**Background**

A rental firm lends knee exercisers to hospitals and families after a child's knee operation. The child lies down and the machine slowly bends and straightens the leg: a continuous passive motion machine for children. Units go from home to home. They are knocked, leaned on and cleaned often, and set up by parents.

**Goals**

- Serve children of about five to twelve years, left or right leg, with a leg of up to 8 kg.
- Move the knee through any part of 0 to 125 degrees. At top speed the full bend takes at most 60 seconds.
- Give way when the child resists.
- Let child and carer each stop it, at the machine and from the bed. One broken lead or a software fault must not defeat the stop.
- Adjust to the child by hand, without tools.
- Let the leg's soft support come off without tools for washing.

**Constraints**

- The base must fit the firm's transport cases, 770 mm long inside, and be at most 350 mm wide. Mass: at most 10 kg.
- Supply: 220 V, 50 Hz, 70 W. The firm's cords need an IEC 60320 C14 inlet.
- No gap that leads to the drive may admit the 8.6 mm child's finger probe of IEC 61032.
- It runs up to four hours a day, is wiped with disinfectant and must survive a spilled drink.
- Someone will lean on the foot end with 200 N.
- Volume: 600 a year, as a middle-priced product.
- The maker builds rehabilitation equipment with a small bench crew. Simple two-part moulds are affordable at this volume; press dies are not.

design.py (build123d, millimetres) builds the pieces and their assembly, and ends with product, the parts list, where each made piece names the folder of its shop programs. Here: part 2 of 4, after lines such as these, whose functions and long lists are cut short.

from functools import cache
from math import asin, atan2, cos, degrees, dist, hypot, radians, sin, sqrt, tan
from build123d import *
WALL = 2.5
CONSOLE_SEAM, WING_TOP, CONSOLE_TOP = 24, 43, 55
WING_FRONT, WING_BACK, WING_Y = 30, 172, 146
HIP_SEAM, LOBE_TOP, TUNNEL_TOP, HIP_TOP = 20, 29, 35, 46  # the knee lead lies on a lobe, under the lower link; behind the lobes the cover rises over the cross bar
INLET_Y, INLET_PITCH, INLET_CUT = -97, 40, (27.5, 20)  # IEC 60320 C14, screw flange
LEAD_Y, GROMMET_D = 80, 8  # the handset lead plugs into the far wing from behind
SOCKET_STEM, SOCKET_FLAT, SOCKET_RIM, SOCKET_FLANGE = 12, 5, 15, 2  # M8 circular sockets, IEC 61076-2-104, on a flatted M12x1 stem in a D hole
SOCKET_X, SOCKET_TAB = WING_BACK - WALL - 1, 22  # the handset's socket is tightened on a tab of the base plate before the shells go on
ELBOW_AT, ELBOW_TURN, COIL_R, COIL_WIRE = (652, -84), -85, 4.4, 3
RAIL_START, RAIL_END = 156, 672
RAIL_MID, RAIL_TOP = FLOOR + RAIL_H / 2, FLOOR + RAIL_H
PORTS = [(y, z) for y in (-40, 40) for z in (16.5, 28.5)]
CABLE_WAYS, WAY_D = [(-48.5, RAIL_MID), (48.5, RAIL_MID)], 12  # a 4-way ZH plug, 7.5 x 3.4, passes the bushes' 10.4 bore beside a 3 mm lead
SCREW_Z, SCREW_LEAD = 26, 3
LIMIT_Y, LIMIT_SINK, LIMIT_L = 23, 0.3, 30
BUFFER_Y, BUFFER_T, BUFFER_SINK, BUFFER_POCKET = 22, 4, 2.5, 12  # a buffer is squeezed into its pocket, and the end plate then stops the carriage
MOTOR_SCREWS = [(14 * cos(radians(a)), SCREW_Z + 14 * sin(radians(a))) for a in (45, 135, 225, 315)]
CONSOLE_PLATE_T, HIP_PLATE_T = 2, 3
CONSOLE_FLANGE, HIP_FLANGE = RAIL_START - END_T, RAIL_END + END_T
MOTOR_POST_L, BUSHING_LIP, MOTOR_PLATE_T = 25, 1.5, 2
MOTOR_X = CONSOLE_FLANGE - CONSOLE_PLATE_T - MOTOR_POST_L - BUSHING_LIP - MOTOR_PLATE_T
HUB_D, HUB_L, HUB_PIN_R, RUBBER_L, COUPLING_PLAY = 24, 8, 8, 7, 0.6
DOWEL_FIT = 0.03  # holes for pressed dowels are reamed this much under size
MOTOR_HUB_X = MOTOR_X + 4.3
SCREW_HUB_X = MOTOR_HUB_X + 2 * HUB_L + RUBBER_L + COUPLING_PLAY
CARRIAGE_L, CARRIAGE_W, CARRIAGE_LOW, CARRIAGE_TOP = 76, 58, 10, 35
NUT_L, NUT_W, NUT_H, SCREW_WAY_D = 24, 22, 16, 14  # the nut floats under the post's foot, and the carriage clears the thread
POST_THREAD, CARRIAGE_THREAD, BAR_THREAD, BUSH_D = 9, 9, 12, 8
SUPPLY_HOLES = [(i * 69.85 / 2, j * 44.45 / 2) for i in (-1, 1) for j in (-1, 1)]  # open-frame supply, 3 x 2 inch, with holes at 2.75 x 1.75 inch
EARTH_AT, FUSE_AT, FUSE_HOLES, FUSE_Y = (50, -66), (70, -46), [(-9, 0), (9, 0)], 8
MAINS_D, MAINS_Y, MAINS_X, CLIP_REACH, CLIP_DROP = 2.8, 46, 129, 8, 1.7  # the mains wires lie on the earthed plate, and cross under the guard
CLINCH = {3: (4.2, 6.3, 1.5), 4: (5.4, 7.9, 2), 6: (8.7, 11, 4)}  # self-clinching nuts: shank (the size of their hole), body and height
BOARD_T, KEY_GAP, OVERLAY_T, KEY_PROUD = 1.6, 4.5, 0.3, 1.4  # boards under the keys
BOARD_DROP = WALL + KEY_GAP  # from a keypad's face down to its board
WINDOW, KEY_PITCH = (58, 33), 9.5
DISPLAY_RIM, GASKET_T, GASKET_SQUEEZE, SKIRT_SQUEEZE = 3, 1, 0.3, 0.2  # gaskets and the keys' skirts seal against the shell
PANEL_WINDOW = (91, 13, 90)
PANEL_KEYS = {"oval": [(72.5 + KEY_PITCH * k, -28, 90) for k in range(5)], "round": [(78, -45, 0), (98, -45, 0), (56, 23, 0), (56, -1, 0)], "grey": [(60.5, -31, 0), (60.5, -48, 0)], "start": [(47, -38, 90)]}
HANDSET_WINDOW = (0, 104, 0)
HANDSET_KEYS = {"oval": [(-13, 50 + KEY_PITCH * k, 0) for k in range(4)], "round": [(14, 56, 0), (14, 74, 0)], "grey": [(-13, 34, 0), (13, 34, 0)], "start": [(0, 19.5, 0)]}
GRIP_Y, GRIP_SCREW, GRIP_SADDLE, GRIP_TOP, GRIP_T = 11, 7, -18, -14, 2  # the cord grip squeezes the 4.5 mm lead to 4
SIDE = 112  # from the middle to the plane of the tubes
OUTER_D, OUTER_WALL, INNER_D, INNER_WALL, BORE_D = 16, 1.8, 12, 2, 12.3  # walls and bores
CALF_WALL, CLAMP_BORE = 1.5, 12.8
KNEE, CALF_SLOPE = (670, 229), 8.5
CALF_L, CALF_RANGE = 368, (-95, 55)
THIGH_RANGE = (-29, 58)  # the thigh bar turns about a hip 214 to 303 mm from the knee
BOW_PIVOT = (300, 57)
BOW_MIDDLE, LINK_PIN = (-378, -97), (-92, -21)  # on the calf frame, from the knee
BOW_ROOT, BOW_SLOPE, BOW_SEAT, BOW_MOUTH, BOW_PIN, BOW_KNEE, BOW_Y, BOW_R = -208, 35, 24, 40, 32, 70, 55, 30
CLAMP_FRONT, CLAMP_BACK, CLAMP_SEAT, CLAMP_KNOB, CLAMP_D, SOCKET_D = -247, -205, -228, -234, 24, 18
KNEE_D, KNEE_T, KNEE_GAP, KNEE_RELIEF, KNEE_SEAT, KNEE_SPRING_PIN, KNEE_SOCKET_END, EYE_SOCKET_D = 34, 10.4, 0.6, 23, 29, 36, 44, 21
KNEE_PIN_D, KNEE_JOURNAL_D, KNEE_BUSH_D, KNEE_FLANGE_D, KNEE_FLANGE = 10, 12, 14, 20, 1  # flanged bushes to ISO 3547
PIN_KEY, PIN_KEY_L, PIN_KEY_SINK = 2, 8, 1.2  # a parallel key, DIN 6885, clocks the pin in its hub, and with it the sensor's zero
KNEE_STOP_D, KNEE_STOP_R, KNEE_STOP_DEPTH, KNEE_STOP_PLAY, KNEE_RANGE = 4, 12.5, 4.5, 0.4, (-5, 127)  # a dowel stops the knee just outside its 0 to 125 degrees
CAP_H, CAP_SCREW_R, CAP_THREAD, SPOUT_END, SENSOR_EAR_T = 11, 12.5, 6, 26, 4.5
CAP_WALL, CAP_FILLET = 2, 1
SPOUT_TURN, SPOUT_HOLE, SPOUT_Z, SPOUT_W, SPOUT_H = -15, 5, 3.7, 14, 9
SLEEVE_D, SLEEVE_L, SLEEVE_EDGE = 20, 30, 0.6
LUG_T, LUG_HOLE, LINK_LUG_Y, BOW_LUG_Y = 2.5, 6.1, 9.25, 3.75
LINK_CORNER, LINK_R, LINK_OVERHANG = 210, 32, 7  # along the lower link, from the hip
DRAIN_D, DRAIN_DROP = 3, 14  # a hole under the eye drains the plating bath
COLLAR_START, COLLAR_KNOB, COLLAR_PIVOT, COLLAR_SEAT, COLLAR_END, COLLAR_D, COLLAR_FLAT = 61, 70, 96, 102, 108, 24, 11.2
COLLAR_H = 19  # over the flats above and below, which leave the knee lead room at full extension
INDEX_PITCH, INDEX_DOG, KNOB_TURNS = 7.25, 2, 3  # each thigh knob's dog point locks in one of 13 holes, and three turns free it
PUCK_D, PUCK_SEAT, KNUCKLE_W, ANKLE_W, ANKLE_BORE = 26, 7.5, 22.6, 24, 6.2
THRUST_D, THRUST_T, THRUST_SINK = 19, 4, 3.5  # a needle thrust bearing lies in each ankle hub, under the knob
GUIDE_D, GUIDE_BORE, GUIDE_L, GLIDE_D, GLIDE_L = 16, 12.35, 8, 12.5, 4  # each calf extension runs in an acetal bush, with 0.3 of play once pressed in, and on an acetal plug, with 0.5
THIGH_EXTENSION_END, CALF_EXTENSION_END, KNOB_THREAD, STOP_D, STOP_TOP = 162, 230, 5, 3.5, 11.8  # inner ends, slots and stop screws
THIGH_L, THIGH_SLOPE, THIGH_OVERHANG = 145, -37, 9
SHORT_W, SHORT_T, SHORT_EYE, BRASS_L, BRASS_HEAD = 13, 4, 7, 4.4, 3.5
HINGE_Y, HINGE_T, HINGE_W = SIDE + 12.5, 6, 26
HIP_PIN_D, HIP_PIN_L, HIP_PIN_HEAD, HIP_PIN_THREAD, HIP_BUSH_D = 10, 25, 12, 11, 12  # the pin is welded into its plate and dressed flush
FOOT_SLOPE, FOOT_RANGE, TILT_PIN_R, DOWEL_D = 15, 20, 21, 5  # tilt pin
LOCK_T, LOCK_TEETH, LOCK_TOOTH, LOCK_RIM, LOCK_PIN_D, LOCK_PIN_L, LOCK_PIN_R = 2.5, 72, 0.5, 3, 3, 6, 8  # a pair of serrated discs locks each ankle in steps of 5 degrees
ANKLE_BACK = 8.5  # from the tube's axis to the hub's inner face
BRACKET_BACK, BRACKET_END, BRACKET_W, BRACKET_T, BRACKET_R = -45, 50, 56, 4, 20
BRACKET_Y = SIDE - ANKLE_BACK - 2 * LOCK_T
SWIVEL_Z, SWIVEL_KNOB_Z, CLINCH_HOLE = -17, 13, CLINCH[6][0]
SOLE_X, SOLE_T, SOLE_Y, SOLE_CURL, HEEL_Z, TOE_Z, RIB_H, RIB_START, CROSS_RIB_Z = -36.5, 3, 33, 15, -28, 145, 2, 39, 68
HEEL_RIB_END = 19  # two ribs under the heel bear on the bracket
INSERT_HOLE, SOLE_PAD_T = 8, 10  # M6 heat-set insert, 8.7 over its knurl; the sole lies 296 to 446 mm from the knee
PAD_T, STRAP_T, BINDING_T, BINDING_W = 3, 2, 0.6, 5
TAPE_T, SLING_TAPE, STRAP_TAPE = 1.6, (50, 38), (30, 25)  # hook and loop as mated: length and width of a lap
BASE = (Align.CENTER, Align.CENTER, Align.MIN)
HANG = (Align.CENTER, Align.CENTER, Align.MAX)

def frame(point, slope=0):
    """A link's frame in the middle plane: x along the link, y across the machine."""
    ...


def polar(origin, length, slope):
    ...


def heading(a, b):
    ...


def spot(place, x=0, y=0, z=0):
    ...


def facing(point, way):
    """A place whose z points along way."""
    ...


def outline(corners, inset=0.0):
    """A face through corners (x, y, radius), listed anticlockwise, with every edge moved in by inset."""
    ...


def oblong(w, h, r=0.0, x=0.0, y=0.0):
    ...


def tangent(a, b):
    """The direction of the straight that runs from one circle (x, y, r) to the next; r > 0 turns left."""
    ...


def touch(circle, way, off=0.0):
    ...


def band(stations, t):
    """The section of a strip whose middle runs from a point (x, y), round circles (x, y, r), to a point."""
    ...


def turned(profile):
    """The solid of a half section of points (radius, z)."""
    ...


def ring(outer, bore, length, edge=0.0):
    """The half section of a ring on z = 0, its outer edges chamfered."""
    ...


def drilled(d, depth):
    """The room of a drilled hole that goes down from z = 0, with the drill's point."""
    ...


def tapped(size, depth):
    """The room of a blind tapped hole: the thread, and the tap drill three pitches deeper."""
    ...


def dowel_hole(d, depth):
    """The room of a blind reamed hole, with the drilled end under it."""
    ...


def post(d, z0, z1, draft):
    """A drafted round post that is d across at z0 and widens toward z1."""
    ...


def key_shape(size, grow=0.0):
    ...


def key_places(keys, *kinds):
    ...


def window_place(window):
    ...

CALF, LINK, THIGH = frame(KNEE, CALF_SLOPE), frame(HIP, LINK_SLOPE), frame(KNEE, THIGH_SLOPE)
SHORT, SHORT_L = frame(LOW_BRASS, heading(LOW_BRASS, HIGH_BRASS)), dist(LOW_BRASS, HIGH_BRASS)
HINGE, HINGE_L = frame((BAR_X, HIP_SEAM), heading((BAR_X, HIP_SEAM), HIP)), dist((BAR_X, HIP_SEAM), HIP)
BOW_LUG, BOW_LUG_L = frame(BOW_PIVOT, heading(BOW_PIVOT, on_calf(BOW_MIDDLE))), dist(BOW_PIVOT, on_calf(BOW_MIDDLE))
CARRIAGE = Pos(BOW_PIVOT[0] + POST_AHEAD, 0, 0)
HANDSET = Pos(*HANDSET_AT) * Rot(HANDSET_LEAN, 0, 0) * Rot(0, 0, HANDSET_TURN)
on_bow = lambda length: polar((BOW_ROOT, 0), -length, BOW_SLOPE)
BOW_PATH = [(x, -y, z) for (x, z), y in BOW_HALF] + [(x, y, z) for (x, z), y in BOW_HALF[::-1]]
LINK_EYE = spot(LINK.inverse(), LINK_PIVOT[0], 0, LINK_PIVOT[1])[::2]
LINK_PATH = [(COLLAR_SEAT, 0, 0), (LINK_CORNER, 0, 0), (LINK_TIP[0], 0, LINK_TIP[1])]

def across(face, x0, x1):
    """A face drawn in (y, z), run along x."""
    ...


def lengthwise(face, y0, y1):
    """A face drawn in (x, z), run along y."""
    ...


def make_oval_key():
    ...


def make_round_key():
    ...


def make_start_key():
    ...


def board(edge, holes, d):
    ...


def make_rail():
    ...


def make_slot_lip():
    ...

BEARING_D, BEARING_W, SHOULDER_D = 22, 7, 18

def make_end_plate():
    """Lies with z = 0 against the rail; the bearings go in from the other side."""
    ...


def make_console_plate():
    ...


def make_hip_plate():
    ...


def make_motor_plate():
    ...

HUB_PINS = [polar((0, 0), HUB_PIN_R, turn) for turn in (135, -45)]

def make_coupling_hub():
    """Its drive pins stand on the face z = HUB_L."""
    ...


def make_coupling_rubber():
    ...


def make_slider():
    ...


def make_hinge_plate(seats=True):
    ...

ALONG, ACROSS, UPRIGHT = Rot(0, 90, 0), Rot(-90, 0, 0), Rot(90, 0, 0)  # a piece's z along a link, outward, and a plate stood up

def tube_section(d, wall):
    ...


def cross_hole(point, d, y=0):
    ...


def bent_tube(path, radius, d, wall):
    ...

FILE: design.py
def make_bow():
    with BuildPart() as p:
        add(bent_tube(BOW_PATH, BOW_R, INNER_D, INNER_WALL))
        add([cross_hole(on_bow(BOW_PIN), 3, y) for y in (-SIDE, SIDE)], mode=Mode.SUBTRACT)
    return p.part


def make_bow_lug():
    with BuildPart() as p:
        with BuildSketch():
            add(outline([(-7.5, -7.5, 7.4), (BOW_LUG_L - 3, -7.5, 0), (BOW_LUG_L - 3, 7.5, 0), (-7.5, 7.5, 7.4)]))
            with Locations((BOW_LUG_L, 0)):
                Circle(INNER_D / 2 + 0.05, mode=Mode.SUBTRACT)
        extrude(amount=LUG_T)
        Hole(LUG_HOLE / 2)
    return p.part


def make_calf_clamp(bored=True):
    with BuildPart() as p:
        with Locations(frame(on_bow(BOW_MOUTH), BOW_SLOPE) * ALONG):
            add(turned(ring(SOCKET_D, 0, BOW_MOUTH - 12, 1)))
        with Locations(Pos(CLAMP_FRONT, 0, 0) * ALONG):
            add(turned(ring(CLAMP_D, 0, CLAMP_BACK - CLAMP_FRONT, 1)))
        split(bisect_by=Plane.YZ.offset(CLAMP_BACK), keep=Keep.BOTTOM)
        if bored:
            with Locations(facing((CLAMP_BACK, 0, 0), (1, 0, 0))):
                add([drilled(OUTER_D + 0.1, CLAMP_BACK - CLAMP_SEAT), drilled(CLAMP_BORE, 50)], mode=Mode.SUBTRACT)
            with Locations(facing((CLAMP_FRONT, 0, 0), (-1, 0, 0))):
                add(dowel_hole(GUIDE_D, GUIDE_L), mode=Mode.SUBTRACT)
            with Locations(frame(on_bow(BOW_MOUTH), BOW_SLOPE + 180) * ALONG):
                add(drilled(INNER_D + 0.1, BOW_MOUTH - BOW_SEAT), mode=Mode.SUBTRACT)
            add([cross_hole((CLAMP_KNOB, 0), KNOB_THREAD), cross_hole(on_bow(BOW_PIN), 3)], mode=Mode.SUBTRACT)
    return p.part


def make_calf_tube():
    with BuildPart() as p:
        add(across(tube_section(OUTER_D, CALF_WALL), CLAMP_SEAT, -KNEE_SEAT))
        add(cross_hole((-KNEE_SPRING_PIN, 0), 3), mode=Mode.SUBTRACT)
    return p.part


def make_link_sleeve():
    return turned(ring(SLEEVE_D, OUTER_D + 0.1, SLEEVE_L, SLEEVE_EDGE))


def make_link_lug():
    top = -LINK_PIN[1] - sqrt((SLEEVE_D / 2) ** 2 - LINK_LUG_Y**2)
    with BuildPart() as p:
        extrude(outline([(-6.5, -7.5, 7), (6.5, -7.5, 7), (11, top, 1), (-11, top, 1)]), LUG_T)
        Hole(LUG_HOLE / 2)
    return p.part


def knee_half(way, socket_d, stock=0.0):
    """A knee disc on the side way of the tubes' plane, with its socket running toward -way; it is cast with stock on both faces."""
    with BuildPart() as p:
        with Locations(facing((-way * 10, 0, 0), (-way, 0, 0))):
            add(turned(ring(socket_d, 0, KNEE_SOCKET_END - 10, 1)))
        with Locations(facing((0, way * KNEE_GAP, 0), (0, way, 0))):
            Cylinder(KNEE_RELIEF, 20, align=HANG, mode=Mode.SUBTRACT)
            with Locations((0, 0, KNEE_T / 2)):
                Cylinder(KNEE_D / 2, KNEE_T + 2 * stock)
    return p.part


def knee_socket(way, tube_d):
    return [facing((-way * KNEE_SOCKET_END, 0, 0), (-way, 0, 0)) * drilled(tube_d + 0.1, KNEE_SOCKET_END - KNEE_SEAT), cross_hole((-way * KNEE_SPRING_PIN, 0), 3)]


KNEE_FACE = KNEE_GAP + KNEE_T
KNEE_STOPS = [polar((0, 0), KNEE_STOP_R, side * (180 - sum(KNEE_RANGE) / 2)) for side in (-1, 1)]  # one hole for the left knee, one for the right


def make_knee_eye():
    with BuildPart() as p:
        add(knee_half(1, EYE_SOCKET_D))
        add([*knee_socket(1, OUTER_D), cross_hole((0, 0), KNEE_BUSH_D), *[cross_hole(stop, KNEE_STOP_D - DOWEL_FIT) for stop in KNEE_STOPS]], mode=Mode.SUBTRACT)
        with Locations(*[facing((x, KNEE_FACE, 0), (0, 1, 0)) for x in (-CAP_SCREW_R, CAP_SCREW_R)]):
            add(tapped(2.5, CAP_THREAD), mode=Mode.SUBTRACT)
    return p.part


def arc_slot(centre, radius, middle, half, width):
    with BuildSketch() as s:
        SlotArc(Edge.make_three_point_arc(*[polar(centre, radius, middle + turn) for turn in (-half, 0, half)]), width)
    return s.face()


def stop_groove(grow=0.0):
    """The stop dowel's way in the knee hub, from straight to fully bent; the left knee runs it one way, the right the other."""
    half = (KNEE_RANGE[1] - KNEE_RANGE[0]) / 2 - degrees(KNEE_STOP_PLAY / KNEE_STOP_R)
    with BuildPart() as p:
        add(lengthwise(arc_slot((0, 0), KNEE_STOP_R, 180, half, KNEE_STOP_D + 2 * (KNEE_STOP_PLAY + grow)), -KNEE_GAP - KNEE_STOP_DEPTH - grow, 1))
        fillet(p.edges().group_by(Axis.Y)[0], 0.6)
    return p.part


KEY_SEAT = KNEE_PIN_D / 2 - PIN_KEY_SINK
KEYWAY_TOP = KEY_SEAT + PIN_KEY + 0.2


def make_knee_hub():
    with BuildPart() as p:
        add(knee_half(-1, SOCKET_D))
        add([stop_groove(), *knee_socket(-1, INNER_D), cross_hole((0, 0), KNEE_PIN_D)], mode=Mode.SUBTRACT)
        Box(KEYWAY_TOP, 2 * KNEE_FACE, PIN_KEY, align=(Align.MIN, Align.CENTER, Align.CENTER), mode=Mode.SUBTRACT)
    return p.part


CLIP_GROOVE, CLIP_GROOVE_D, PIN_HEAD_D, PIN_FLAT = 1.05, 8, 17, 1.5
CLIP_Z, PIN_HEAD = -KNEE_FACE - 0.2 - CLIP_GROOVE, KNEE_FACE + KNEE_FLANGE + 0.1  # the discs are faced to 0.05: the clip has 0.25 to spare, the eye 0.3 of end play
PIN_START, PIN_END, PIN_TIP = CLIP_Z - 1.75, PIN_HEAD + 1.2, KNEE_FACE + 6.5  # head and tip stay clear of the sensor's case over the whole end play
PIN_LEAD, PIN_KEY_Z = 2 - KNEE_FACE, 0.5 + PIN_KEY_L / 2 - KNEE_FACE  # the key enters its way before the seat grips
PIN_SEAT_R, PIN_JOURNAL_R = KNEE_PIN_D / 2 + 0.02, KNEE_JOURNAL_D / 2 - 0.03  # the journal runs free once the bushes are pressed in
KNEE_PIN_PROFILE = [(0, PIN_START), (PIN_SEAT_R - 0.57, PIN_START), (PIN_SEAT_R - 0.07, PIN_START + 0.5), (PIN_SEAT_R - 0.07, PIN_LEAD), (PIN_SEAT_R, PIN_LEAD + 0.8), (PIN_SEAT_R, -KNEE_GAP),
                    (PIN_JOURNAL_R - 0.3, -KNEE_GAP), (PIN_JOURNAL_R, 0.3 - KNEE_GAP), (PIN_JOURNAL_R, PIN_HEAD), (PIN_HEAD_D / 2, PIN_HEAD), (PIN_HEAD_D / 2, PIN_END - 0.3), (PIN_HEAD_D / 2 - 0.3, PIN_END),
                    (2, PIN_END), (2, PIN_TIP - 0.3), (1.7, PIN_TIP), (0, PIN_TIP)]


def make_knee_pin():
    """Keyed, and pressed into the knee hub up to its shoulder; its head bears on the outer bush, and its flatted tip turns the angle sensor."""
    with BuildPart() as p:
        add(turned(KNEE_PIN_PROFILE))
        add(Pos(0, 0, CLIP_Z) * turned(ring(KNEE_JOURNAL_D, CLIP_GROOVE_D, CLIP_GROOVE)), mode=Mode.SUBTRACT)
        with Locations((PIN_FLAT, 0, PIN_END + 0.3)):
            Box(4, 8, 8, align=(Align.MIN, Align.CENTER, Align.MIN), mode=Mode.SUBTRACT)
        with BuildSketch(Plane.YZ.offset(KEY_SEAT)):
            with Locations((0, PIN_KEY_Z)):
                SlotOverall(PIN_KEY_L, PIN_KEY, rotation=90)
        extrude(amount=PIN_KEY, mode=Mode.SUBTRACT)
    return p.part


CAP_SCREWS = [(-CAP_SCREW_R, 0), (CAP_SCREW_R, 0)]


def spout_body(inset):
    """The sensor cap's spout; with inset, its room, whose roof is rounded into both sides. The end wall stays flat for the grommet."""
    half, top = SPOUT_W / 2, SPOUT_H - inset
    with BuildPart() as p:
        extrude(outline([(-half, -SPOUT_END, 3), (half, -SPOUT_END, 3), (half, 0, 0), (-half, 0, 0)], inset), top, taper=1)
        if inset:
            foot, roof = half - inset, half - inset - top * tan(radians(1))
            add(lengthwise(outline([(-foot, 0, 0), (foot, 0, 0), (roof, top, CAP_FILLET), (-roof, top, CAP_FILLET)]), -SPOUT_END, 0), mode=Mode.INTERSECT)
    return p.part


@cache
def cap_body(spout, inset=0.0):
    with BuildPart() as p:
        with BuildSketch():
            Circle(KNEE_D / 2 - inset)
        extrude(amount=CAP_H - inset, taper=1)
        fillet(p.edges().group_by(Axis.Z)[-1], CAP_FILLET if inset else 0.8)
        if spout:
            add(Rot(0, 0, SPOUT_TURN) * spout_body(inset))
    return p.part


def flange_room():
    """What a cap leaves free for the knee bush's flange."""
    return post(KNEE_FLANGE_D + 0.4, KNEE_FLANGE + 0.3, -1, 1)


def cap(spout):
    with BuildPart() as p:
        add(cap_body(spout))
        add(cap_body(spout, CAP_WALL), mode=Mode.SUBTRACT)
        with Locations(*CAP_SCREWS):
            add(post(6.4, SENSOR_EAR_T * spout, CAP_H - 1, 0.5))
            add([post(2.7, 0, CAP_H, 0.5), turned([(0, CAP_H - 2.85), (2.85, CAP_H), (0, CAP_H)])], mode=Mode.SUBTRACT)
        add(flange_room(), mode=Mode.SUBTRACT)
    return p.part


def make_sensor_cap():
    with BuildPart() as p:
        add(cap(True))
        add(Rot(0, 0, SPOUT_TURN) * lengthwise(Pos(0, SPOUT_Z) * key_shape((SPOUT_HOLE, SPOUT_HOLE)), -SPOUT_END - 1, -SPOUT_END + 3), mode=Mode.SUBTRACT)
    return p.part


def make_knee_cap():
    return cap(False)


BOSS_D, BOSS_HEAD_D = 7, 11


def make_thigh_bar():
    with BuildPart() as p:
        add(across(tube_section(INNER_D, INNER_WALL), KNEE_SEAT, THIGH_L + THIGH_OVERHANG))
        add([cross_hole((KNEE_SPRING_PIN, 0), 3), cross_hole((THIGH_L, 0), BOSS_D + 0.1)], mode=Mode.SUBTRACT)
    return p.part


BOSS_PROFILE = [(2, -INNER_D / 2), (BOSS_D / 2 - 0.4, -INNER_D / 2), (BOSS_D / 2, -INNER_D / 2 + 0.4), (BOSS_D / 2, INNER_D / 2), (BOSS_HEAD_D / 2, INNER_D / 2), (BOSS_HEAD_D / 2, COLLAR_FLAT), (2, COLLAR_FLAT)]
BRASS_TOP = BRASS_L + BRASS_HEAD
BRASS_PROFILE = [(2.15, 0), (3.175, 0), (3.475, 0.3), (3.475, BRASS_L), (6.5, BRASS_L), (6.5, BRASS_TOP - 1.5), (5, BRASS_TOP), (4.5, BRASS_TOP), (2.15, BRASS_TOP - 2.35)]


def make_pivot_boss():
    return turned(BOSS_PROFILE)


def make_brass_pivot():
    return turned(BRASS_PROFILE)


def make_short_link():
    with BuildPart() as p:
        with BuildSketch():
            with Locations((SHORT_L / 2, 0)):
                SlotCenterToCenter(SHORT_L, SHORT_W)
        extrude(amount=SHORT_T)
        with Locations((0, 0), (SHORT_L, 0)):
            Hole(SHORT_EYE / 2)
    return p.part


DRAIN_WAY = heading((LINK_CORNER, 0), LINK_EYE) + 90
DRAIN_AT = polar(LINK_EYE, DRAIN_DROP, DRAIN_WAY + 90)


def make_lower_link():
    with BuildPart() as p:
        add(bent_tube(LINK_PATH, LINK_R, OUTER_D, OUTER_WALL))
        add(cross_hole(LINK_EYE, BUSH_D), mode=Mode.SUBTRACT)
        with Locations(frame(DRAIN_AT, DRAIN_WAY) * ALONG):
            Cylinder(DRAIN_D / 2, OUTER_D, align=BASE, mode=Mode.SUBTRACT)
    return p.part


def make_thigh_collar():
    """Along z from the hip; the flat, with the brass pivot and the knob, faces +y."""
    r, bore, seat = COLLAR_D / 2, BORE_D / 2, OUTER_D / 2 + 0.05
    with BuildPart() as p:
        add(turned([(bore, COLLAR_START), (r - 1, COLLAR_START), (r, COLLAR_START + 1), (r, COLLAR_END - 1), (r - 1, COLLAR_END), (seat, COLLAR_END), (seat, COLLAR_SEAT), (bore, COLLAR_SEAT)]))
        split(bisect_by=Plane.XZ.offset(-COLLAR_FLAT))
        Box(COLLAR_H, 2 * COLLAR_D, 2 * COLLAR_END, align=BASE, mode=Mode.INTERSECT)
        add(cross_hole((0, COLLAR_KNOB), KNOB_THREAD), mode=Mode.SUBTRACT)
        add(cross_hole((0, COLLAR_PIVOT), 4, 15), mode=Mode.SUBTRACT)
    return p.part


THIGH_SLOT = [COLLAR_KNOB + end for end in THIGH_RANGE]
CALF_SLOT = [CALF_L + CLAMP_KNOB + end for end in CALF_RANGE]
SLOT_W, INDEX_D = STOP_D + 0.2, STOP_D + 0.1
INDEX_HOLES = [THIGH_SLOT[0] + k * INDEX_PITCH for k in range(round((THIGH_RANGE[1] - THIGH_RANGE[0]) / INDEX_PITCH) + 1)]


def extension(end, slot):
    """An inner tube, with the slot that the stop screw rides in on its -y side."""
    with BuildPart() as p:
        add(across(tube_section(INNER_D, INNER_WALL), PUCK_SEAT, end))
        with BuildSketch(Plane.XZ):
            with Locations((sum(slot) / 2, 0)):
                SlotCenterToCenter(slot[1] - slot[0], SLOT_W)
        extrude(amount=INNER_D, mode=Mode.SUBTRACT)
    return p.part


def make_thigh_extension():
    """The stalled drive puts 300 N on each knob's dog: 31 MPa in shear, and 45 on the wall of its hole."""
    with BuildPart() as p:
        add(extension(THIGH_EXTENSION_END, THIGH_SLOT))
        with Locations(*[facing((x, 0, 0), (0, 1, 0)) for x in INDEX_HOLES]):
            Cylinder(INDEX_D / 2, INNER_D, align=BASE, mode=Mode.SUBTRACT)
    return p.part


def make_calf_extension():
    with BuildPart() as p:
        add(extension(CALF_EXTENSION_END, CALF_SLOT))
        add(cross_hole((TILT_PIN_R, 0), DOWEL_D - DOWEL_FIT), mode=Mode.SUBTRACT)
    return p.part


GLIDE_PROFILE = [(0, -8), (3.54, -8), (4.04, -7.5), (4.04, 0), (GLIDE_D / 2 - 0.4, 0), (GLIDE_D / 2, 0.4), (GLIDE_D / 2, GLIDE_L - 0.8), (GLIDE_D / 2 - 0.8, GLIDE_L), (0, GLIDE_L)]


def make_guide_plug():
    """Pressed into the calf extension's end; its head runs in the calf tube."""
    return turned(GLIDE_PROFILE)


GUIDE_SEAT_D, GUIDE_EDGE = GUIDE_D + 0.06, 0.4


def make_guide_bush():
    return turned(ring(GUIDE_SEAT_D, GUIDE_BORE, GUIDE_L, GUIDE_EDGE))


def puck(low, high, bore):
    """A hub about z with a seat for an inner tube along x."""
    with BuildPart() as p:
        add(Pos(0, 0, low) * turned(ring(PUCK_D, bore, high - low, 1)))
        add(across(key_shape((INNER_D + 0.1, INNER_D + 0.1)), PUCK_SEAT, PUCK_D), mode=Mode.SUBTRACT)
    return p.part


def make_hip_knuckle():
    return puck(-KNUCKLE_W / 2, KNUCKLE_W / 2, HIP_BUSH_D)


def lock_pins(turn=0):
    return [polar((0, 0), side * LOCK_PIN_R, 90 + turn) for side in (-1, 1)]


LOCK_PIN_DEPTH = BRACKET_T  # in hub and bracket alike
BRACKET_PINS = lock_pins(CALF_SLOPE - FOOT_SLOPE)

def make_ankle_hub():
    with BuildPart() as p:
        add(puck(-ANKLE_BACK, ANKLE_W / 2, ANKLE_BORE))
        with Locations((0, 0, ANKLE_W / 2)):
            Cylinder(THRUST_D / 2 + 0.1, THRUST_SINK, align=HANG, mode=Mode.SUBTRACT)
        with Locations(*[facing((x, y, -ANKLE_BACK), (0, 0, -1)) for x, y in lock_pins()]):
            add(drilled(LOCK_PIN_D, LOCK_PIN_DEPTH), mode=Mode.SUBTRACT)
    return p.part


# ---- Foot
def make_foot_bracket():
    t, half = BRACKET_T, BRACKET_W / 2
    x, y, r = BRACKET_BACK + t + BRACKET_R, BRACKET_Y - t - BRACKET_R, BRACKET_R + t / 2
    with BuildPart() as p:
        extrude(band([(BRACKET_END + 1, y + r), (x, y, r), (x, -y, r), (BRACKET_END + 1, -y - r)], t), half, both=True)
        with BuildSketch(Plane.XZ):
            SlotOverall(2 * BRACKET_END, BRACKET_W)
            Rectangle(2 * BRACKET_END, BRACKET_W, align=(Align.MAX, Align.CENTER))
        extrude(amount=SIDE, both=True, mode=Mode.INTERSECT)
        add([lengthwise(face, -SIDE, SIDE) for face in (key_shape((CLINCH_HOLE, CLINCH_HOLE)), arc_slot((0, 0), TILT_PIN_R, CALF_SLOPE - FOOT_SLOPE, FOOT_RANGE, DOWEL_D + 0.4))], mode=Mode.SUBTRACT)
        add([lengthwise(Pos(*pin) * key_shape((LOCK_PIN_D, LOCK_PIN_D)), -SIDE, SIDE) for pin in BRACKET_PINS], mode=Mode.SUBTRACT)
        add([across(face, BRACKET_BACK - 1, BRACKET_BACK + t + 1) for face in (Pos(0, SWIVEL_Z) * key_shape((5.3, 5.3)), arc_slot((0, SWIVEL_Z), SWIVEL_KNOB_Z - SWIVEL_Z, 90, FOOT_RANGE, 6.4))], mode=Mode.SUBTRACT)
    return p.part


CURL = (SOLE_X + SOLE_CURL, SOLE_Y)
SOLE_FLARE, SOLE_LIP = 15, 3
SOLE_EDGE = polar(polar(CURL, SOLE_CURL, 90 + SOLE_FLARE), SOLE_LIP, SOLE_FLARE)
SOLE_PATH = [SOLE_EDGE, (*CURL, SOLE_CURL), (CURL[0], -CURL[1], SOLE_CURL), (SOLE_EDGE[0], -SOLE_EDGE[1])]
SOLE_BACK, SOLE_FACE = SOLE_X - SOLE_T / 2, SOLE_X + SOLE_T / 2


def make_foot_plate():
    with BuildPart() as p:
        extrude(Pos(0, 0, HEEL_Z) * band(SOLE_PATH, SOLE_T), TOE_Z - HEEL_Z, dir=(0, 0, 1))
        with BuildSketch(Plane.YZ.offset(SOLE_BACK - 1)):  # toe and heel ends, drafted
            with Locations((0, (TOE_Z + HEEL_Z) / 2)):
                Rectangle(2 * SIDE, TOE_Z - HEEL_Z - 1)
        extrude(amount=22, taper=1, mode=Mode.INTERSECT)
        add(lengthwise(outline([(SOLE_BACK - 1, HEEL_Z, 0), (SOLE_EDGE[0] + 1, HEEL_Z, 11), (SOLE_EDGE[0] + 1, TOE_Z, 11), (SOLE_BACK - 1, TOE_Z, 0)]), -SIDE, SIDE), mode=Mode.INTERSECT)
        for start, end, height, places in ((RIB_START, TOE_Z - 1, RIB_H, (-1, 0, 1)), (HEEL_Z + 1, HEEL_RIB_END, SOLE_BACK - BRACKET_BACK - BRACKET_T, (-1, 1))):
            with BuildSketch(Plane.XY.offset(start)):
                with Locations(*[(SOLE_BACK, k * (SOLE_Y - 1)) for k in places]):
                    Polygon((0.5, -1), (0.5, 1), (-height, 0.8), (-height, -0.8), align=None)
            extrude(amount=end - start)
        with Locations((SOLE_BACK, 0, CROSS_RIB_Z)):
            Box(RIB_H, 2 * SOLE_Y - 2, 1.6, align=(Align.MAX, Align.CENTER, Align.CENTER))
        for z, bore, boss in ((SWIVEL_Z, 5.2, 11.2), (SWIVEL_KNOB_Z, INSERT_HOLE, 2 * INSERT_HOLE)):
            with Locations(facing((BRACKET_BACK + BRACKET_T, 0, z), (1, 0, 0))):
                add(post(boss, 0, 3.5, 3))
                Cylinder(bore / 2, 10, align=BASE, mode=Mode.SUBTRACT)
    return p.part


def make_sole_pad():
    with BuildPart() as p:
        with BuildSketch():
            add(outline(oblong(2 * SOLE_Y, TOE_Z - HEEL_Z - 12, 6, 0, (TOE_Z + HEEL_Z) / 2 - 3)))
            with Locations((0, SWIVEL_Z), (0, SWIVEL_KNOB_Z)):
                Circle(5.2, mode=Mode.SUBTRACT)
        extrude(amount=SOLE_PAD_T)
    return p.part


# ---- Slings and straps of padded fabric; their ends lap, and hook and loop holds them in shear
def strap(stations, t, start, end, plane, corner=0):
    """With corner, its first end is rounded."""
    with BuildPart() as p:
        extrude(plane.offset(start) * band(stations, t), end - start, dir=plane.z_dir)
        if corner:
            fillet(p.edges().filter_by(lambda e: abs(e.length - t) < 0.01 and dist(tuple(plane.to_local_coords(e.center()))[:2], stations[0]) < 0.01), corner)
    return p.part


def onward(station, way, length, off=0.0):
    """The point that lies length along the straight which leaves a station, and off to its right."""
    return polar(tuple(touch((*station, 0)[:3], way, -off)), length, degrees(way))


def beside(stations, off, trim=0.0):
    """The stations of a strip that runs off to the right of another, and starts trim later."""
    first, last = (tangent((*a, 0)[:3], (*b, 0)[:3]) for a, b in (stations[:2], stations[-2:]))
    return [onward(stations[0], first, trim, off), *[(x, y, r + off) for x, y, r in stations[1:-1]], onward(stations[-1], last, 0, off)]


def lap(station, way, length, off, plane, places):
    """Where the tapes of a lap lie: their middle is length along the straight from a station, and off to its right."""
    return [plane.location * Pos(*onward(station, way, length, off), along) * Rot(0, 0, degrees(way)) for along in places]


TOE_SPAN, TOE_CURL, TOE_X, TOE_Y = (72, 114), SOLE_CURL + SOLE_T / 2 + RIB_H + STRAP_T / 2, 18, 15
TOE_STRAP = [(TOE_X + STRAP_T + TAPE_T, -TOE_Y), (-8, TOE_Y + 1, TOE_X + 8 + STRAP_T + TAPE_T), (*CURL, TOE_CURL), (CURL[0], -CURL[1], TOE_CURL), (-8, -TOE_Y - 1, TOE_X + 8), (TOE_X, TOE_Y)]
TOE_LAP = lap(TOE_STRAP[0], radians(90), TOE_Y, -(STRAP_T + TAPE_T / 2) / 2, Plane.XY, [sum(TOE_SPAN) / 2])
TOE_SIDE = tangent(*TOE_STRAP[3:5])  # the way on which it leaves the plate's near edge


def make_toe_strap():
    """Its outer end comes over from the far side, and hooks anywhere on a long field of loop."""
    return strap(TOE_STRAP, STRAP_T, *TOE_SPAN, Plane.XY)


CUFF_Y, CUFF_H, CUFF_W, CUFF_R = 40, 72, 32, 22
CUFF = Pos(15, 0, 30) * Rot(0, -12, 0)
CUFF_CORNER = (CUFF_Y - PAD_T / 2 - CUFF_R, CUFF_H / 2 - PAD_T / 2 - CUFF_R)
CUFF_END, CUFF_DROP, CUFF_TAPE = STRAP_TAPE[0] / 2 + 1, PAD_T + TAPE_T, (CUFF_W / 2 - 1 - STRAP_TAPE[1], CUFF_W / 2 - 1)
CUFF_LAP = lap((0, CUFF_H / 2 - PAD_T / 2), 0, 0, (PAD_T + TAPE_T / 2) / 2, Plane.YZ, [sum(CUFF_TAPE) / 2])


def make_heel_strap():
    r, y = SOLE_CURL + (SOLE_T + STRAP_T) / 2 + 0.1, CUFF_Y + STRAP_T / 2
    return strap([(24, y), (4, y + 10, -10), (*CURL, r), (CURL[0], -CURL[1], r), (4, -y - 10, -10), (24, -y)], STRAP_T, 22, 38, Plane.XY)


def cuff(out=0.0):
    """The ankle strap's stations from its inner end; out moves its near side outward."""
    (y, z), r = CUFF_CORNER, CUFF_R
    return [(CUFF_END, z + r - CUFF_DROP), (-y - out, z - CUFF_DROP, r), (-y - out, -z, r), (y, -z, r), (y, z, r), (-CUFF_END, z + r)]


def make_ankle_strap():
    """It closes over the instep, on a long field of loop."""
    return strap(cuff(), PAD_T, -CUFF_W / 2, CUFF_W / 2, Plane.YZ)


LAP_GAP, LAP_START, FLAP_CORNER, TAIL_CORNER = PAD_T + TAPE_T, 6, 14, 18
LAP_END = LAP_START + SLING_TAPE[0] + 2


def underside(half, r, sag):
    """The stations of a sling from under the bar at y = -half to the bar at half; it is drawn in beside each, so that it wraps them."""
    return [(-half, 0, r), (-half + r + 7.5, -r + 1.5, -8), (0, -r - sag + 100, 100), (half - r - 7.5, -r + 1.5, -8), (half, 0, r)]


def sling(half, r, top_sag, low_sag, span, tapes, tail=0):
    """The stations of a loop round two bars, and the tapes of its lap, which lies underneath; the outer end may hang down to tail."""
    near, pinch, low, *far = underside(half, r, low_sag)
    top, way = [(0, r - top_sag + 300, -300)] if top_sag else [], tangent(pinch, low)
    turn = (*onward(pinch, way, LAP_START, LAP_GAP + 6), -6)
    start = [(turn[0] - 6, tail), turn] if tail else [onward(pinch, way, LAP_START, LAP_GAP)]
    places = [sum(span) / 2 + (k - (tapes - 1) / 2) * (SLING_TAPE[1] + 4) for k in range(tapes)]
    return [*start, (*low[:2], low[2] + LAP_GAP), *far, *top, near, pinch, onward(pinch, way, LAP_END)], lap(pinch, way, (LAP_START + LAP_END) / 2, LAP_GAP / 2, Plane.YZ, places)


SHORT_Y = SIDE + COLLAR_FLAT + 0.2
CALF_SPAN, KNEE_SPAN = (CLAMP_BACK + 1, LINK_PIN[0] - SLEEVE_L / 2 - 1), (LINK_PIN[0] + SLEEVE_L / 2 + 1, -KNEE_RELIEF)
THIGH_SPAN, HIP_SPAN = (KNEE_SOCKET_END + 1, THIGH_L - 12), (34, SHORT_L - 30)
CALF_SLING, CALF_LAP = sling(SIDE, (OUTER_D + PAD_T) / 2, 0, 15, CALF_SPAN, 2, tail=-50)  # 38 cm2 of tape bear 260 N, and the leg pulls 60 N round the tube
THIGH_SLING, THIGH_LAP = sling(SIDE, (INNER_D + PAD_T) / 2, 0, 6, THIGH_SPAN, 2)
HIP_SLING, HIP_LAP = sling(SHORT_Y + SHORT_T / 2, hypot(SHORT_W, SHORT_T) / 2 + PAD_T / 2, 21, 19, HIP_SPAN, 1)
KNEE_WRAP, FLAP_WAY = underside(SIDE, (EYE_SOCKET_D + PAD_T) / 2, 3), radians(180) + asin(LAP_GAP / (2 * SIDE))
KNEE_FLAP = [(SIDE + 4, KNEE_WRAP[0][2] + 23), (*onward(KNEE_WRAP[0], FLAP_WAY, -SIDE - 25, 150), -150)]
KNEE_SLING = [*KNEE_FLAP, *KNEE_WRAP, onward(KNEE_WRAP[-1], FLAP_WAY, SIDE + 45)]
KNEE_LAP = lap(KNEE_WRAP[-1], FLAP_WAY, SIDE + 18, LAP_GAP / 2, Plane.YZ, [sum(KNEE_SPAN) / 2])


def make_calf_sling():
    """Its loose end hangs down."""
    return strap(CALF_SLING, PAD_T, *CALF_SPAN, Plane.YZ, TAIL_CORNER)


def make_knee_sling():
    """Its long end lies back over the top."""
    return strap(KNEE_SLING, PAD_T, *KNEE_SPAN, Plane.YZ, FLAP_CORNER)


def make_thigh_sling():
    return strap(THIGH_SLING, PAD_T, *THIGH_SPAN, Plane.YZ)


def make_hip_sling():
    return strap(HIP_SLING, PAD_T, *HIP_SPAN, Plane.YZ)


def binding(stations, t, span, plane, corner=0, side=1):
    """The tape round a strap's edges and its first end; only the fold on the face that shows is drawn."""
    off, w = side * (t + BINDING_T) / 2, BINDING_W
    return strap(beside(stations, off), BINDING_T, *span, plane, corner) - strap(beside(stations, off, w), BINDING_T + 1, span[0] + w, span[1] - w, plane, max(corner - w, 0))


def toe_binding():
    """It also crosses the strap at both edges of the plate, over the seams."""
    off, span = (STRAP_T + BINDING_T) / 2, (TOE_SPAN[0] + BINDING_W, TOE_SPAN[1] - BINDING_W)
    seams = [strap([onward(station, way, start + length, off) for length in (0, BINDING_W)], BINDING_T, *span, Plane.XY)
             for station, way, start in ((TOE_STRAP[2], tangent(*TOE_STRAP[1:3]), -BINDING_W), (TOE_STRAP[3], TOE_SIDE, 0))]
    return binding(TOE_STRAP, STRAP_T, TOE_SPAN, Plane.XY) + seams


def toe_loop():
    """73 mm of loop take up 43 mm: the strap closes on a forefoot 13 to 40 mm high."""
    stations = beside([onward(TOE_STRAP[3], TOE_SIDE, BINDING_W), *TOE_STRAP[4:]], (STRAP_T + TAPE_T / 2) / 2)
    return strap(stations, TAPE_T / 2, *[(sum(TOE_SPAN) + way * STRAP_TAPE[1]) / 2 for way in (-1, 1)], Plane.XY)


def ankle_loop():
    """165 mm of loop, sewn on over the heel strap's end: the cuff closes on ankles 130 to 240 mm round."""
    return strap(beside([*cuff(STRAP_T)[:3], (CUFF_END, PAD_T / 2 - CUFF_H / 2)], (PAD_T + TAPE_T / 2) / 2), TAPE_T / 2, *CUFF_TAPE, Plane.YZ)


def knee_patch():
    """The loop tape on the knee sling's long end."""
    stations = [*KNEE_FLAP, onward(KNEE_WRAP[0], FLAP_WAY, -55)]
    return strap(beside(stations, (PAD_T + TAPE_T / 2) / 2, BINDING_W + 3), TAPE_T / 2, *[(sum(KNEE_SPAN) + way * SLING_TAPE[1]) / 2 for way in (-1, 1)], Plane.YZ, 4)


# ---- Bought parts, drawn to their catalogue sizes without threads and knurls
def socketed(profile, af, top, depth):
    with BuildPart() as p:
        add(turned(profile))
        with BuildSketch(Plane.XY.offset(top)):
            RegularPolygon(af / 2, 6, major_radius=False)
        extrude(amount=-depth, mode=Mode.SUBTRACT)
    return p.part


def screw(kind, d, length):
    r, shank = d / 2, [(0, -length), (0.39 * d, -length), (d / 2, 0.11 * d - length)]
    if kind == "ISO4762":
        return socketed(shank + [(r, 0), (0.875 * d, 0), (0.875 * d, 0.9 * d), (0.79 * d, d), (0, d)], 0.75 * d, d, 0.55 * d)
    if kind == "ISO7380":
        return socketed(shank + [(r, 0), (0.95 * d, 0), (0.95 * d, 0.08 * d), (0.78 * d, 0.33 * d), (0.42 * d, 0.55 * d), (0, 0.55 * d)], 0.62 * d, 0.55 * d, 0.33 * d)
    if kind == "ISO10642":
        return socketed(shank + [(r, -0.62 * d), (1.12 * d, 0), (0, 0)], 0.62 * d, 0, 0.4 * d)
    if kind == "ISO4026":
        return socketed(shank + [(r, 0), (0, 0)], d / 2, 0, d / 2)
    with BuildPart() as p:  # pan-head tapping screw
        add(turned([(0, -length), (0.1 * d, -length), (r, 0.8 * d - length), (r, 0), (0.945 * d, 0), (0.945 * d, 0.48 * d), (0.62 * d, 0.83 * d), (0, 0.83 * d)]))
        with Locations(Pos(0, 0, 0.83 * d), Pos(0, 0, 0.83 * d) * Rot(0, 0, 90)):
            Box(d, 0.2 * d, 0.4 * d, align=HANG, mode=Mode.SUBTRACT)
    return p.part


def hexagon(af, height, bore):
    with BuildPart() as p:
        with BuildSketch():
            RegularPolygon(af / 2, 6, major_radius=False)
            Circle(bore / 2, mode=Mode.SUBTRACT)
        extrude(amount=height)
    return p.part


def washer(outer, bore, t):
    return turned(ring(outer, bore, t))


def lock_nut():
    return hexagon(8, 4.7, 5) + Pos(0, 0, 4.7) * washer(7.2, 5, 1.5)


def circlip(groove, outer, t):
    with BuildPart() as p:
        add(washer(outer, groove, t))
        Box(outer, 0.87 * groove, 2 * t, align=(Align.MIN, Align.CENTER, Align.CENTER), mode=Mode.SUBTRACT)
    return p.part


def shoulder_screw(length, thread):
    return socketed([(0, -length - thread), (2.5, -length - thread), (2.5, -length), (2.985, -length), (2.985, 0), (5, 0), (5, 4), (4.5, 4.5), (0, 4.5)], 3, 4.5, 2.5)


def stop_screw():
    return socketed([(0, -8), (STOP_D / 2, -8), (STOP_D / 2, -5.5), (KNOB_THREAD / 2, -5.5), (KNOB_THREAD / 2, 0), (0, 0)], 2.5, 0, 2)


def clinch_nut(size):
    shank, body, height = CLINCH[size]
    return turned([(size / 2, -0.9), (shank / 2, -0.9), (shank / 2, 0), (body / 2, 0), (body / 2, height), (size / 2, height)])


def dowel(d, length):
    return turned(ring(d, 0, length, 0.1 * d))


def flanged_bush(bore, d, flange, length, lip):
    """The flange stands on z = 0; the sleeve hangs below, 0.04 over the seat's diameter d."""
    return turned([(bore / 2, -length), (d / 2 + 0.02, -length), (d / 2 + 0.02, 0), (flange / 2, 0), (flange / 2, lip), (bore / 2, lip)])


def star_knob(d, size, stud, neck, dog=0):
    with BuildPart() as p:
        with BuildSketch(Plane.XY.offset(neck)) as head:
            Circle(d / 2)
            with PolarLocations(0.58 * d, 6):
                Circle(0.18 * d, mode=Mode.SUBTRACT)
            fillet(head.vertices(), 0.05 * d)
        extrude(amount=9)
        chamfer(p.edges().group_by(Axis.Z)[-1], 0.8)
        add(turned([(0, -stud), (size / 2, -stud), (size / 2, 0), (0.2 * d, 0), (0.2 * d, neck), (0, neck)]))
        with Locations((0, 0, neck + 9)):
            Cylinder(0.22 * d, 1.5, align=HANG, mode=Mode.SUBTRACT)
        if dog:
            Cylinder(STOP_D / 2, stud + dog, align=HANG)
    return p.part


def round_knob():
    with BuildPart() as p:
        add(turned([(0, -35), (3, -35), (3, 0), (9, 0), (9, 6), (20, 7.5), (20, 14), (19, 15), (0, 15)]))
        with PolarLocations(20.4, 30):
            Cylinder(0.9, 13.5, align=BASE, mode=Mode.SUBTRACT)
    return p.part


def lock_disc():
    """Its teeth mesh about z = 0. At 30 N m on the foot each pair is forced apart with 1110 N at most, and a knob at 1.04 N m holds it with 1290 N."""
    root, half = -LOCK_TOOTH / 2, LOCK_TOOTH * tan(radians(40))
    with BuildPart() as p:
        add(Pos(0, 0, -LOCK_T) * washer(PUCK_D, ANKLE_BORE, LOCK_T + root))
        with Locations(*lock_pins()):
            Hole(LOCK_PIN_D / 2)
        tooth = across(outline([(-half, root, 0), (half, root, 0), (0, -root, 0)]), 0.1 - LOCK_RIM, -0.1)
        with PolarLocations(PUCK_D / 2, LOCK_TEETH, 90 / LOCK_TEETH):
            add(tooth)
    return p.part


def flatted(shaft, flat, z0, z1):
    return shaft - Pos(flat, -10, z0) * Solid.make_box(10, 20, z1 - z0)


HOME_BEARINGS = [CONSOLE_FLANGE, CONSOLE_FLANGE + BEARING_W]
END_BEARING = RAIL_END + 5
SHAFT_FLAT = 3.5


def lead_screw():
    """Rolled Tr12x3 with machined ends, along z as it lies along the rail."""
    start, near, far, end = SCREW_HUB_X - HUB_L, CONSOLE_FLANGE + 2 * BEARING_W, END_BEARING, END_BEARING + BEARING_W
    groove = [(4, CONSOLE_FLANGE - 0.75), (3, CONSOLE_FLANGE - 0.75), (3, CONSOLE_FLANGE), (4, CONSOLE_FLANGE)]
    profile = [(0, start), (4, start), *groove, (4, near), (6, near), (6, far), (4, far), (4, end), (3.5, end + 1), (0, end + 1)]
    return flatted(turned(profile), SHAFT_FLAT, start - 1, SCREW_HUB_X)


def lead_nut():
    with BuildPart() as p:
        extrude(outline(oblong(NUT_L, NUT_W, 5.6)), NUT_H / 2, both=True)
        add(across(key_shape((12.1, 12.1)), -NUT_L, NUT_L), mode=Mode.SUBTRACT)
    return p.part


MOTOR_L = 84


def gearmotor():
    with BuildPart() as p:
        add(turned([(0, -MOTOR_L - 3), (6.5, -MOTOR_L - 3), (6.5, -MOTOR_L), (17, -MOTOR_L), (17.8, 1 - MOTOR_L), (17.8, -27), (18, -27), (18, 0), (11, 0), (11, 2), (4.05, 2), (4.05, -8.1), (0, -8.1)]))
        with Locations(*[(SCREW_Z - z, y) for y, z in MOTOR_SCREWS]):
            Cylinder(1.5, 6, align=HANG, mode=Mode.SUBTRACT)
        with Locations((0, -12, -MOTOR_L), (0, 12, -MOTOR_L)):
            Box(3, 0.6, 4, align=HANG)
    return p.part


def motor_shaft():
    return flatted(turned([(0, -8), (4, -8), (4, 16), (0, 16)]), SHAFT_FLAT, 5, 17)


def motor_post():
    return hexagon(7, MOTOR_POST_L, 4) + turned([(0, -10), (2, -10), (2, MOTOR_POST_L - 12), (0, MOTOR_POST_L - 12)])


def motor_bushing():
    lip, t = BUSHING_LIP, MOTOR_PLATE_T
    return turned([(2.1, -lip), (5, -lip), (5, 0), (3.5, 0), (3.5, t), (5, t), (5, t + lip), (2.1, t + lip)])


def power_supply():
    with BuildPart() as p:
        add(board(outline(oblong(76.2, 50.8, 1)), SUPPLY_HOLES, 3.4))
        with Locations((0, 0, BOARD_T)):
            with Locations((2, 0)):
                Box(24, 26, 21, align=BASE)
            with Locations((-2, -21), (4, 21)):
                Box(40, 3, 20, align=BASE)
            with Locations((-20, 6)):
                Cylinder(8, 21, align=BASE)
            with Locations((22, -8), (22, 2), (22, 12)):
                Cylinder(4, 16, align=BASE)
            with Locations((-33.5, 0), (33.5, 0)):
                Box(8, 16, 11, align=BASE)
    return p.part


def inlet():
    """IEC 60320 C14; the panel is z = 0."""
    w, h = INLET_CUT
    with BuildPart() as p:
        extrude(outline([(-33, 0, 5.5), (-14, -11.5, 3), (14, -11.5, 3), (33, 0, 5.5), (14, 11.5, 3), (-14, 11.5, 3)]), 3)
        Box(w - 0.3, h - 0.3, 17, align=HANG)
        with Locations((0, 0, 3)):
            Box(24.4, 16.4, 17, align=HANG, mode=Mode.SUBTRACT)
            with Locations((-INLET_PITCH / 2, 0), (INLET_PITCH / 2, 0)):
                CounterSinkHole(1.7, 3.4, counter_sink_angle=90)
        with Locations((-7, -3, -17), (7, -3, -17), (0, 4, -17)):
            Box(0.8, 4.8, 8, align=HANG)
    return p.part


def plug():
    """IEC 60320 C13, angled; its nose sits in the inlet."""
    with BuildPart() as p:
        extrude(outline(oblong(24.3, 16.3, 1)), -17)
        extrude(outline(oblong(27, 21, 4)), 21, taper=3)
        chamfer(p.edges().group_by(Axis.Z)[-1], 2)
        with Locations(facing((12, 0, 10), (1, 0, 0))):
            add(turned([(0, 0), (7, 0), (7, 4), (5.5, 4), (5.5, 5.5), (6.5, 5.5), (6.5, 8), (5, 8), (5, 9.5), (6, 9.5), (6, 12), (4.5, 12), (4.5, 13.5), (5.5, 13.5), (5.5, 16), (0, 16)]))
    return p.part


def rocker():
    with BuildPart() as p:
        Box(21, 15, 2, align=BASE)
        Box(19, 12.8, 11, align=HANG)
        with Locations((0, 0, -WALL - 0.15)):  # snap wings behind the wall
            Box(21, 5, 3, align=HANG)
        with Locations(*[(x, y, -11) for x in (-4, 4) for y in (-3.5, 3.5)]):
            Box(0.8, 4.8, 6, align=HANG)
        add(lengthwise(outline([(-8, 2, 0), (8, 2, 0), (7.5, 6, 0), (0, 3.4, 0), (-8, 3, 0)]), -5, 5))
    return p.part


def fuse_holder():
    with BuildPart() as p:
        extrude(outline(oblong(28, 28, 2)), BOARD_T)
        with Locations((0, -FUSE_Y, BOARD_T), (0, FUSE_Y, BOARD_T)):
            Box(26, 9, 11, align=BASE)
        with Locations(*FUSE_HOLES):
            Hole(1.7)
    return p.part


def wire_clip():
    """A P-clip about its screw; its loop lies along x, toward +y."""
    with BuildPart() as p:
        extrude(outline(oblong(8, CLIP_REACH + 3, 1, 0, CLIP_REACH / 2 - 2.5)), BOARD_T)
        with Locations((0, CLIP_REACH, -CLIP_DROP)):
            Cylinder(4.2, 8, rotation=(0, 90, 0))
            Cylinder(3.4, 8, rotation=(0, 90, 0), mode=Mode.SUBTRACT)
        Hole(1.7)
    return p.part


def cord_grip():
    with BuildPart() as p:
        extrude(key_shape((2 * GRIP_SCREW + 6, 6)), GRIP_T)
        with Locations((-GRIP_SCREW, 0), (GRIP_SCREW, 0)):
            Hole(1.25)
    return p.part


def ring_terminal():
    return washer(8, 4.3, 0.8) + Pos(3, -2, 0) * Solid.make_box(5, 4, 0.8) + Pos(8, -2, 0) * Solid.make_box(7, 4, 3.6)


def grommet(hole, cable, wall, lip):
    r, bore = hole / 2, cable / 2 + 0.05
    return turned([(bore, -wall - 1.8), (r + lip, -wall - 1.8), (r + lip, -wall - 0.2), (r, -wall - 0.2), (r, 0.2), (r + 1, 0.2), (r - 0.3, 5), (bore, 5)])


def lead_socket():
    """An M8 circular socket; the panel is z = 0."""
    stem, rim = SOCKET_STEM / 2, SOCKET_RIM / 2
    return flatted(turned([(0, -12), (stem, -12), (stem, 0), (rim, 0), (rim, SOCKET_FLANGE), (4, SOCKET_FLANGE), (4, SOCKET_FLANGE - 7), (0, SOCKET_FLANGE - 7)]), SOCKET_FLAT, -13, 0)


def lead_plug():
    return turned([(0, -6), (4, -6), (4, 0), (5.2, 0), (5.2, 6), (4.6, 6), (4.6, 18), (3.2, 26), (0, 26)])


def elbow():
    """An angled M8 plug, moulded on its lead, which leaves along x."""
    with BuildPart() as p:
        add(turned([(0, -6), (4, -6), (4, 0), (6, 0), (6, 7), (0, 7)]))
        with Locations((0, 0, 7)):
            Sphere(6.6, rotation=(0, 45, 90))
            with Locations(ALONG):
                add(turned([(0, 0), (5.5, 0), (5.5, 7), (7.2, 7), (7.2, 13), (0, 13)]).moved(Pos(0, 0, 1)))
    return p.part


DISPLAY_H = KEY_GAP - GASKET_T + GASKET_SQUEEZE


def display():
    with BuildPart() as p:
        Box(WINDOW[0] + 2 * DISPLAY_RIM, WINDOW[1] + 2 * DISPLAY_RIM, DISPLAY_H, align=BASE)
        extrude(outline(oblong(WINDOW[0] - 0.4, WINDOW[1] - 0.4, 1)), BOARD_DROP - 0.2)
    return p.part


def sensor_case():
    """It stands on two feet, over the knee pin's head."""
    with BuildPart() as p:
        with Locations(*CAP_SCREWS):
            Cylinder(2.2, 3, align=BASE)
        extrude(Pos(0, 0, 3) * key_shape((29.5, 7)), SENSOR_EAR_T - 3)
        with Locations((0, 0, 3)):
            Cylinder(8.6, 4.6, align=BASE)
        Cylinder(4.6, 7.2, align=BASE, mode=Mode.SUBTRACT)
        with Locations(*CAP_SCREWS):
            Hole(1.35)
        with Locations(*[(x, -10, 4) for x in (-3, -1, 1, 3)]):
            Box(1, 4, 0.5)
    return p.part


def sensor_rotor():
    """It floats 0.15 in its case, so that the pin only turns it."""
    return turned([(0, 3), (4.45, 3), (4.45, 7.1), (0, 7.1)]) - flatted(turned([(0, 2), (2.02, 2), (2.02, 8), (0, 8)]), PIN_FLAT + 0.02, 1, 9)


if __name__ == "__main__":
    X, Y, Z = Vector(1, 0, 0), Vector(0, 1, 0), Vector(0, 0, 1)
    pair = lambda place: [place * Pos(0, side * SIDE, 0) for side in (-1, 1)]
    outward = lambda place: [place * Pos(0, -SIDE, 0) * Rot(180, 0, 0), place * Pos(0, SIDE, 0)]  # near copy first, +y outward on both
    out = lambda place, x, y, z=0: [facing(spot(place, x, side * (SIDE + y), z), Y * side) for side in (-1, 1)]
    inward = lambda place, x, y, z=0: [facing(spot(place, x, side * (SIDE + y), z), Y * -side) for side in (-1, 1)]
    on_screw = lambda x: Pos(x, 0, SCREW_Z) * ALONG * Rot(0, 0, 180)
    home_end, hip_end = Plane((RAIL_START, 0, 0), x_dir=-Y, z_dir=-X).location, Plane((RAIL_END, 0, 0), x_dir=Y, z_dir=X).location
    front = lambda y: Plane((WING_FRONT, y, CONSOLE_SEAM), x_dir=-Y, z_dir=-X).location
    hubs = [on_screw(MOTOR_HUB_X), on_screw(SCREW_HUB_X) * Rot(180, 0, 0)]
    panel, handpad = Pos(0, 0, CONSOLE_TOP - BOARD_DROP), HANDSET * Pos(0, 0, -BOARD_DROP)
    keys = lambda kind: [panel * place for place in key_places(PANEL_KEYS, kind)] + [handpad * place for place in key_places(HANDSET_KEYS, kind)]
    sliders = [CARRIAGE * Pos(0, side * CARRIAGE_W / 2, RAIL_MID) * Rot(-90 * side, 0, 0) for side in (-1, 1)]
    hinges = [place * Pos(0, HINGE_Y - SIDE, 0) * ACROSS for place in outward(HINGE)]
    knee_faces = [CALF * Pos(0, -SIDE - KNEE_FACE, 0) * UPRIGHT, CALF * Pos(0, SIDE + KNEE_FACE, 0) * ACROSS]
    knee_axes = [place * ACROSS for place in outward(THIGH)]
    ankles = [place * ACROSS for place in outward(CALF * Pos(-CALF_L, 0, 0))]
    brass = out(SHORT, 0, COLLAR_FLAT) + out(SHORT, SHORT_L, COLLAR_FLAT)
    bearings = [on_screw(x) for x in (*HOME_BEARINGS, END_BEARING)]
    sockets = [Pos(*ELBOW_AT, LOBE_TOP) * Rot(0, 0, ELBOW_TURN), facing((SOCKET_X, LEAD_Y, CONSOLE_SEAM), X)]
    elbow_place = sockets[0] * Pos(0, 0, SOCKET_FLANGE)
    locks = [place * Pos(0, 0, -ANKLE_BACK - LOCK_T) * Rot(turn, 0, 0) for turn in (180, 0) for place in ankles]  # on the hubs, then on the bracket
    displays = [panel * window_place(PANEL_WINDOW), handpad * window_place(HANDSET_WINDOW)]
    link_outside, bow_outside, bow_pivot = LINK_LUG_Y + LUG_T, BOW_LUG_Y + LUG_T, frame(BOW_PIVOT)
    spout = knee_faces[0] * Rot(0, 0, SPOUT_TURN)
    flanges = ((CONSOLE_FLANGE - CONSOLE_PLATE_T, -1), (HIP_FLANGE + HIP_PLATE_T, 1))

    rail, slot_lip, end_plate, slider, hinge_plate = make_rail(), make_slot_lip(), make_end_plate(), make_slider(), make_hinge_plate()
    coupling_hub, oval_key, round_key, start_key = make_coupling_hub(), make_oval_key(), make_round_key(), make_start_key()
    bow_lug, calf_clamp, calf_tube, link_sleeve, link_lug = make_bow_lug(), make_calf_clamp(), make_calf_tube(), make_link_sleeve(), make_link_lug()
    knee_eye, knee_hub, knee_pin, thigh_bar, pivot_boss = make_knee_eye(), make_knee_hub(), make_knee_pin(), make_thigh_bar(), make_pivot_boss()
    brass_pivot, short_link, lower_link, thigh_collar = make_brass_pivot(), make_short_link(), make_lower_link(), make_thigh_collar()

    thigh_extension, hip_knuckle, calf_extension, ankle_hub = make_thigh_extension(), make_hip_knuckle(), make_calf_extension(), make_ankle_hub()
    copies = lambda piece, places: [place * piece for place in places]

    assembly = Compound(children=[
        rail,  # Rail-1
        *copies(slot_lip, [Pos((RAIL_START + RAIL_END) / 2, 0, 0) * Rot(0, 0, turn) for turn in (180, 0)]),  # Slot lip
        *copies(end_plate, [home_end, hip_end]),  # End plate
        make_console_plate(),  # Console base plate-1
        make_hip_plate(),  # Hip base plate-1
        *copies(screw("ISO4762", 4, 30), [facing((x, y, z), X * way) for x, way in flanges for y, z in PORTS]),  # Rail screw
        *copies(flanged_bush(WAY_D - 1.6, WAY_D, WAY_D + 1.4, 6, 1), [facing((x, *CABLE_WAYS[1]), X * way) for x, way in flanges]),  # Cable bush
        *copies(turned([(0, 0), (5, 0), (4.2, -BUFFER_T), (0, -BUFFER_T)]), [end * Pos(BUFFER_Y, SCREW_Z, BUFFER_SINK) for end in (home_end, hip_end)]),  # Buffer
        *copies(turned(ring(8, 0, LIMIT_L)), [end * Pos(-LIMIT_Y, SCREW_Z, LIMIT_SINK) for end in (home_end, hip_end)]),  # Limit switch
        *copies(washer(BEARING_D, 12.6, BEARING_W), bearings),  # Bearing outer ring
        *copies(washer(12.5, 8, BEARING_W), bearings),  # Bearing inner ring
        on_screw(0) * lead_screw(),  # Lead screw-1
        on_screw(CONSOLE_FLANGE - 0.7) * circlip(6, 12, 0.7),  # Screw circlip-1
        *copies(coupling_hub, hubs),  # Coupling hub
        *copies(dowel(4, 14), [hub * Pos(*pin, 0.5) for hub in hubs for pin in HUB_PINS]),  # Drive pin
        *copies(screw("ISO4026", 4, 8), [hub * facing((SHAFT_FLAT + 8, 0, HUB_L / 2), X) for hub in hubs]),  # Hub set screw
        on_screw(MOTOR_HUB_X + HUB_L + COUPLING_PLAY / 2) * Rot(0, 0, 45) * make_coupling_rubber(),  # Coupling rubber-1
        on_screw(MOTOR_X) * gearmotor(),  # Gearmotor-1
        on_screw(MOTOR_X) * motor_shaft(),  # Gearmotor shaft-1
        Plane.YZ.offset(MOTOR_X).location * make_motor_plate(),  # Motor plate-1
        *copies(screw("ISO7380", 3, 6), [facing((MOTOR_X + MOTOR_PLATE_T, y, z), X) for y, z in MOTOR_SCREWS]),  # Motor screw
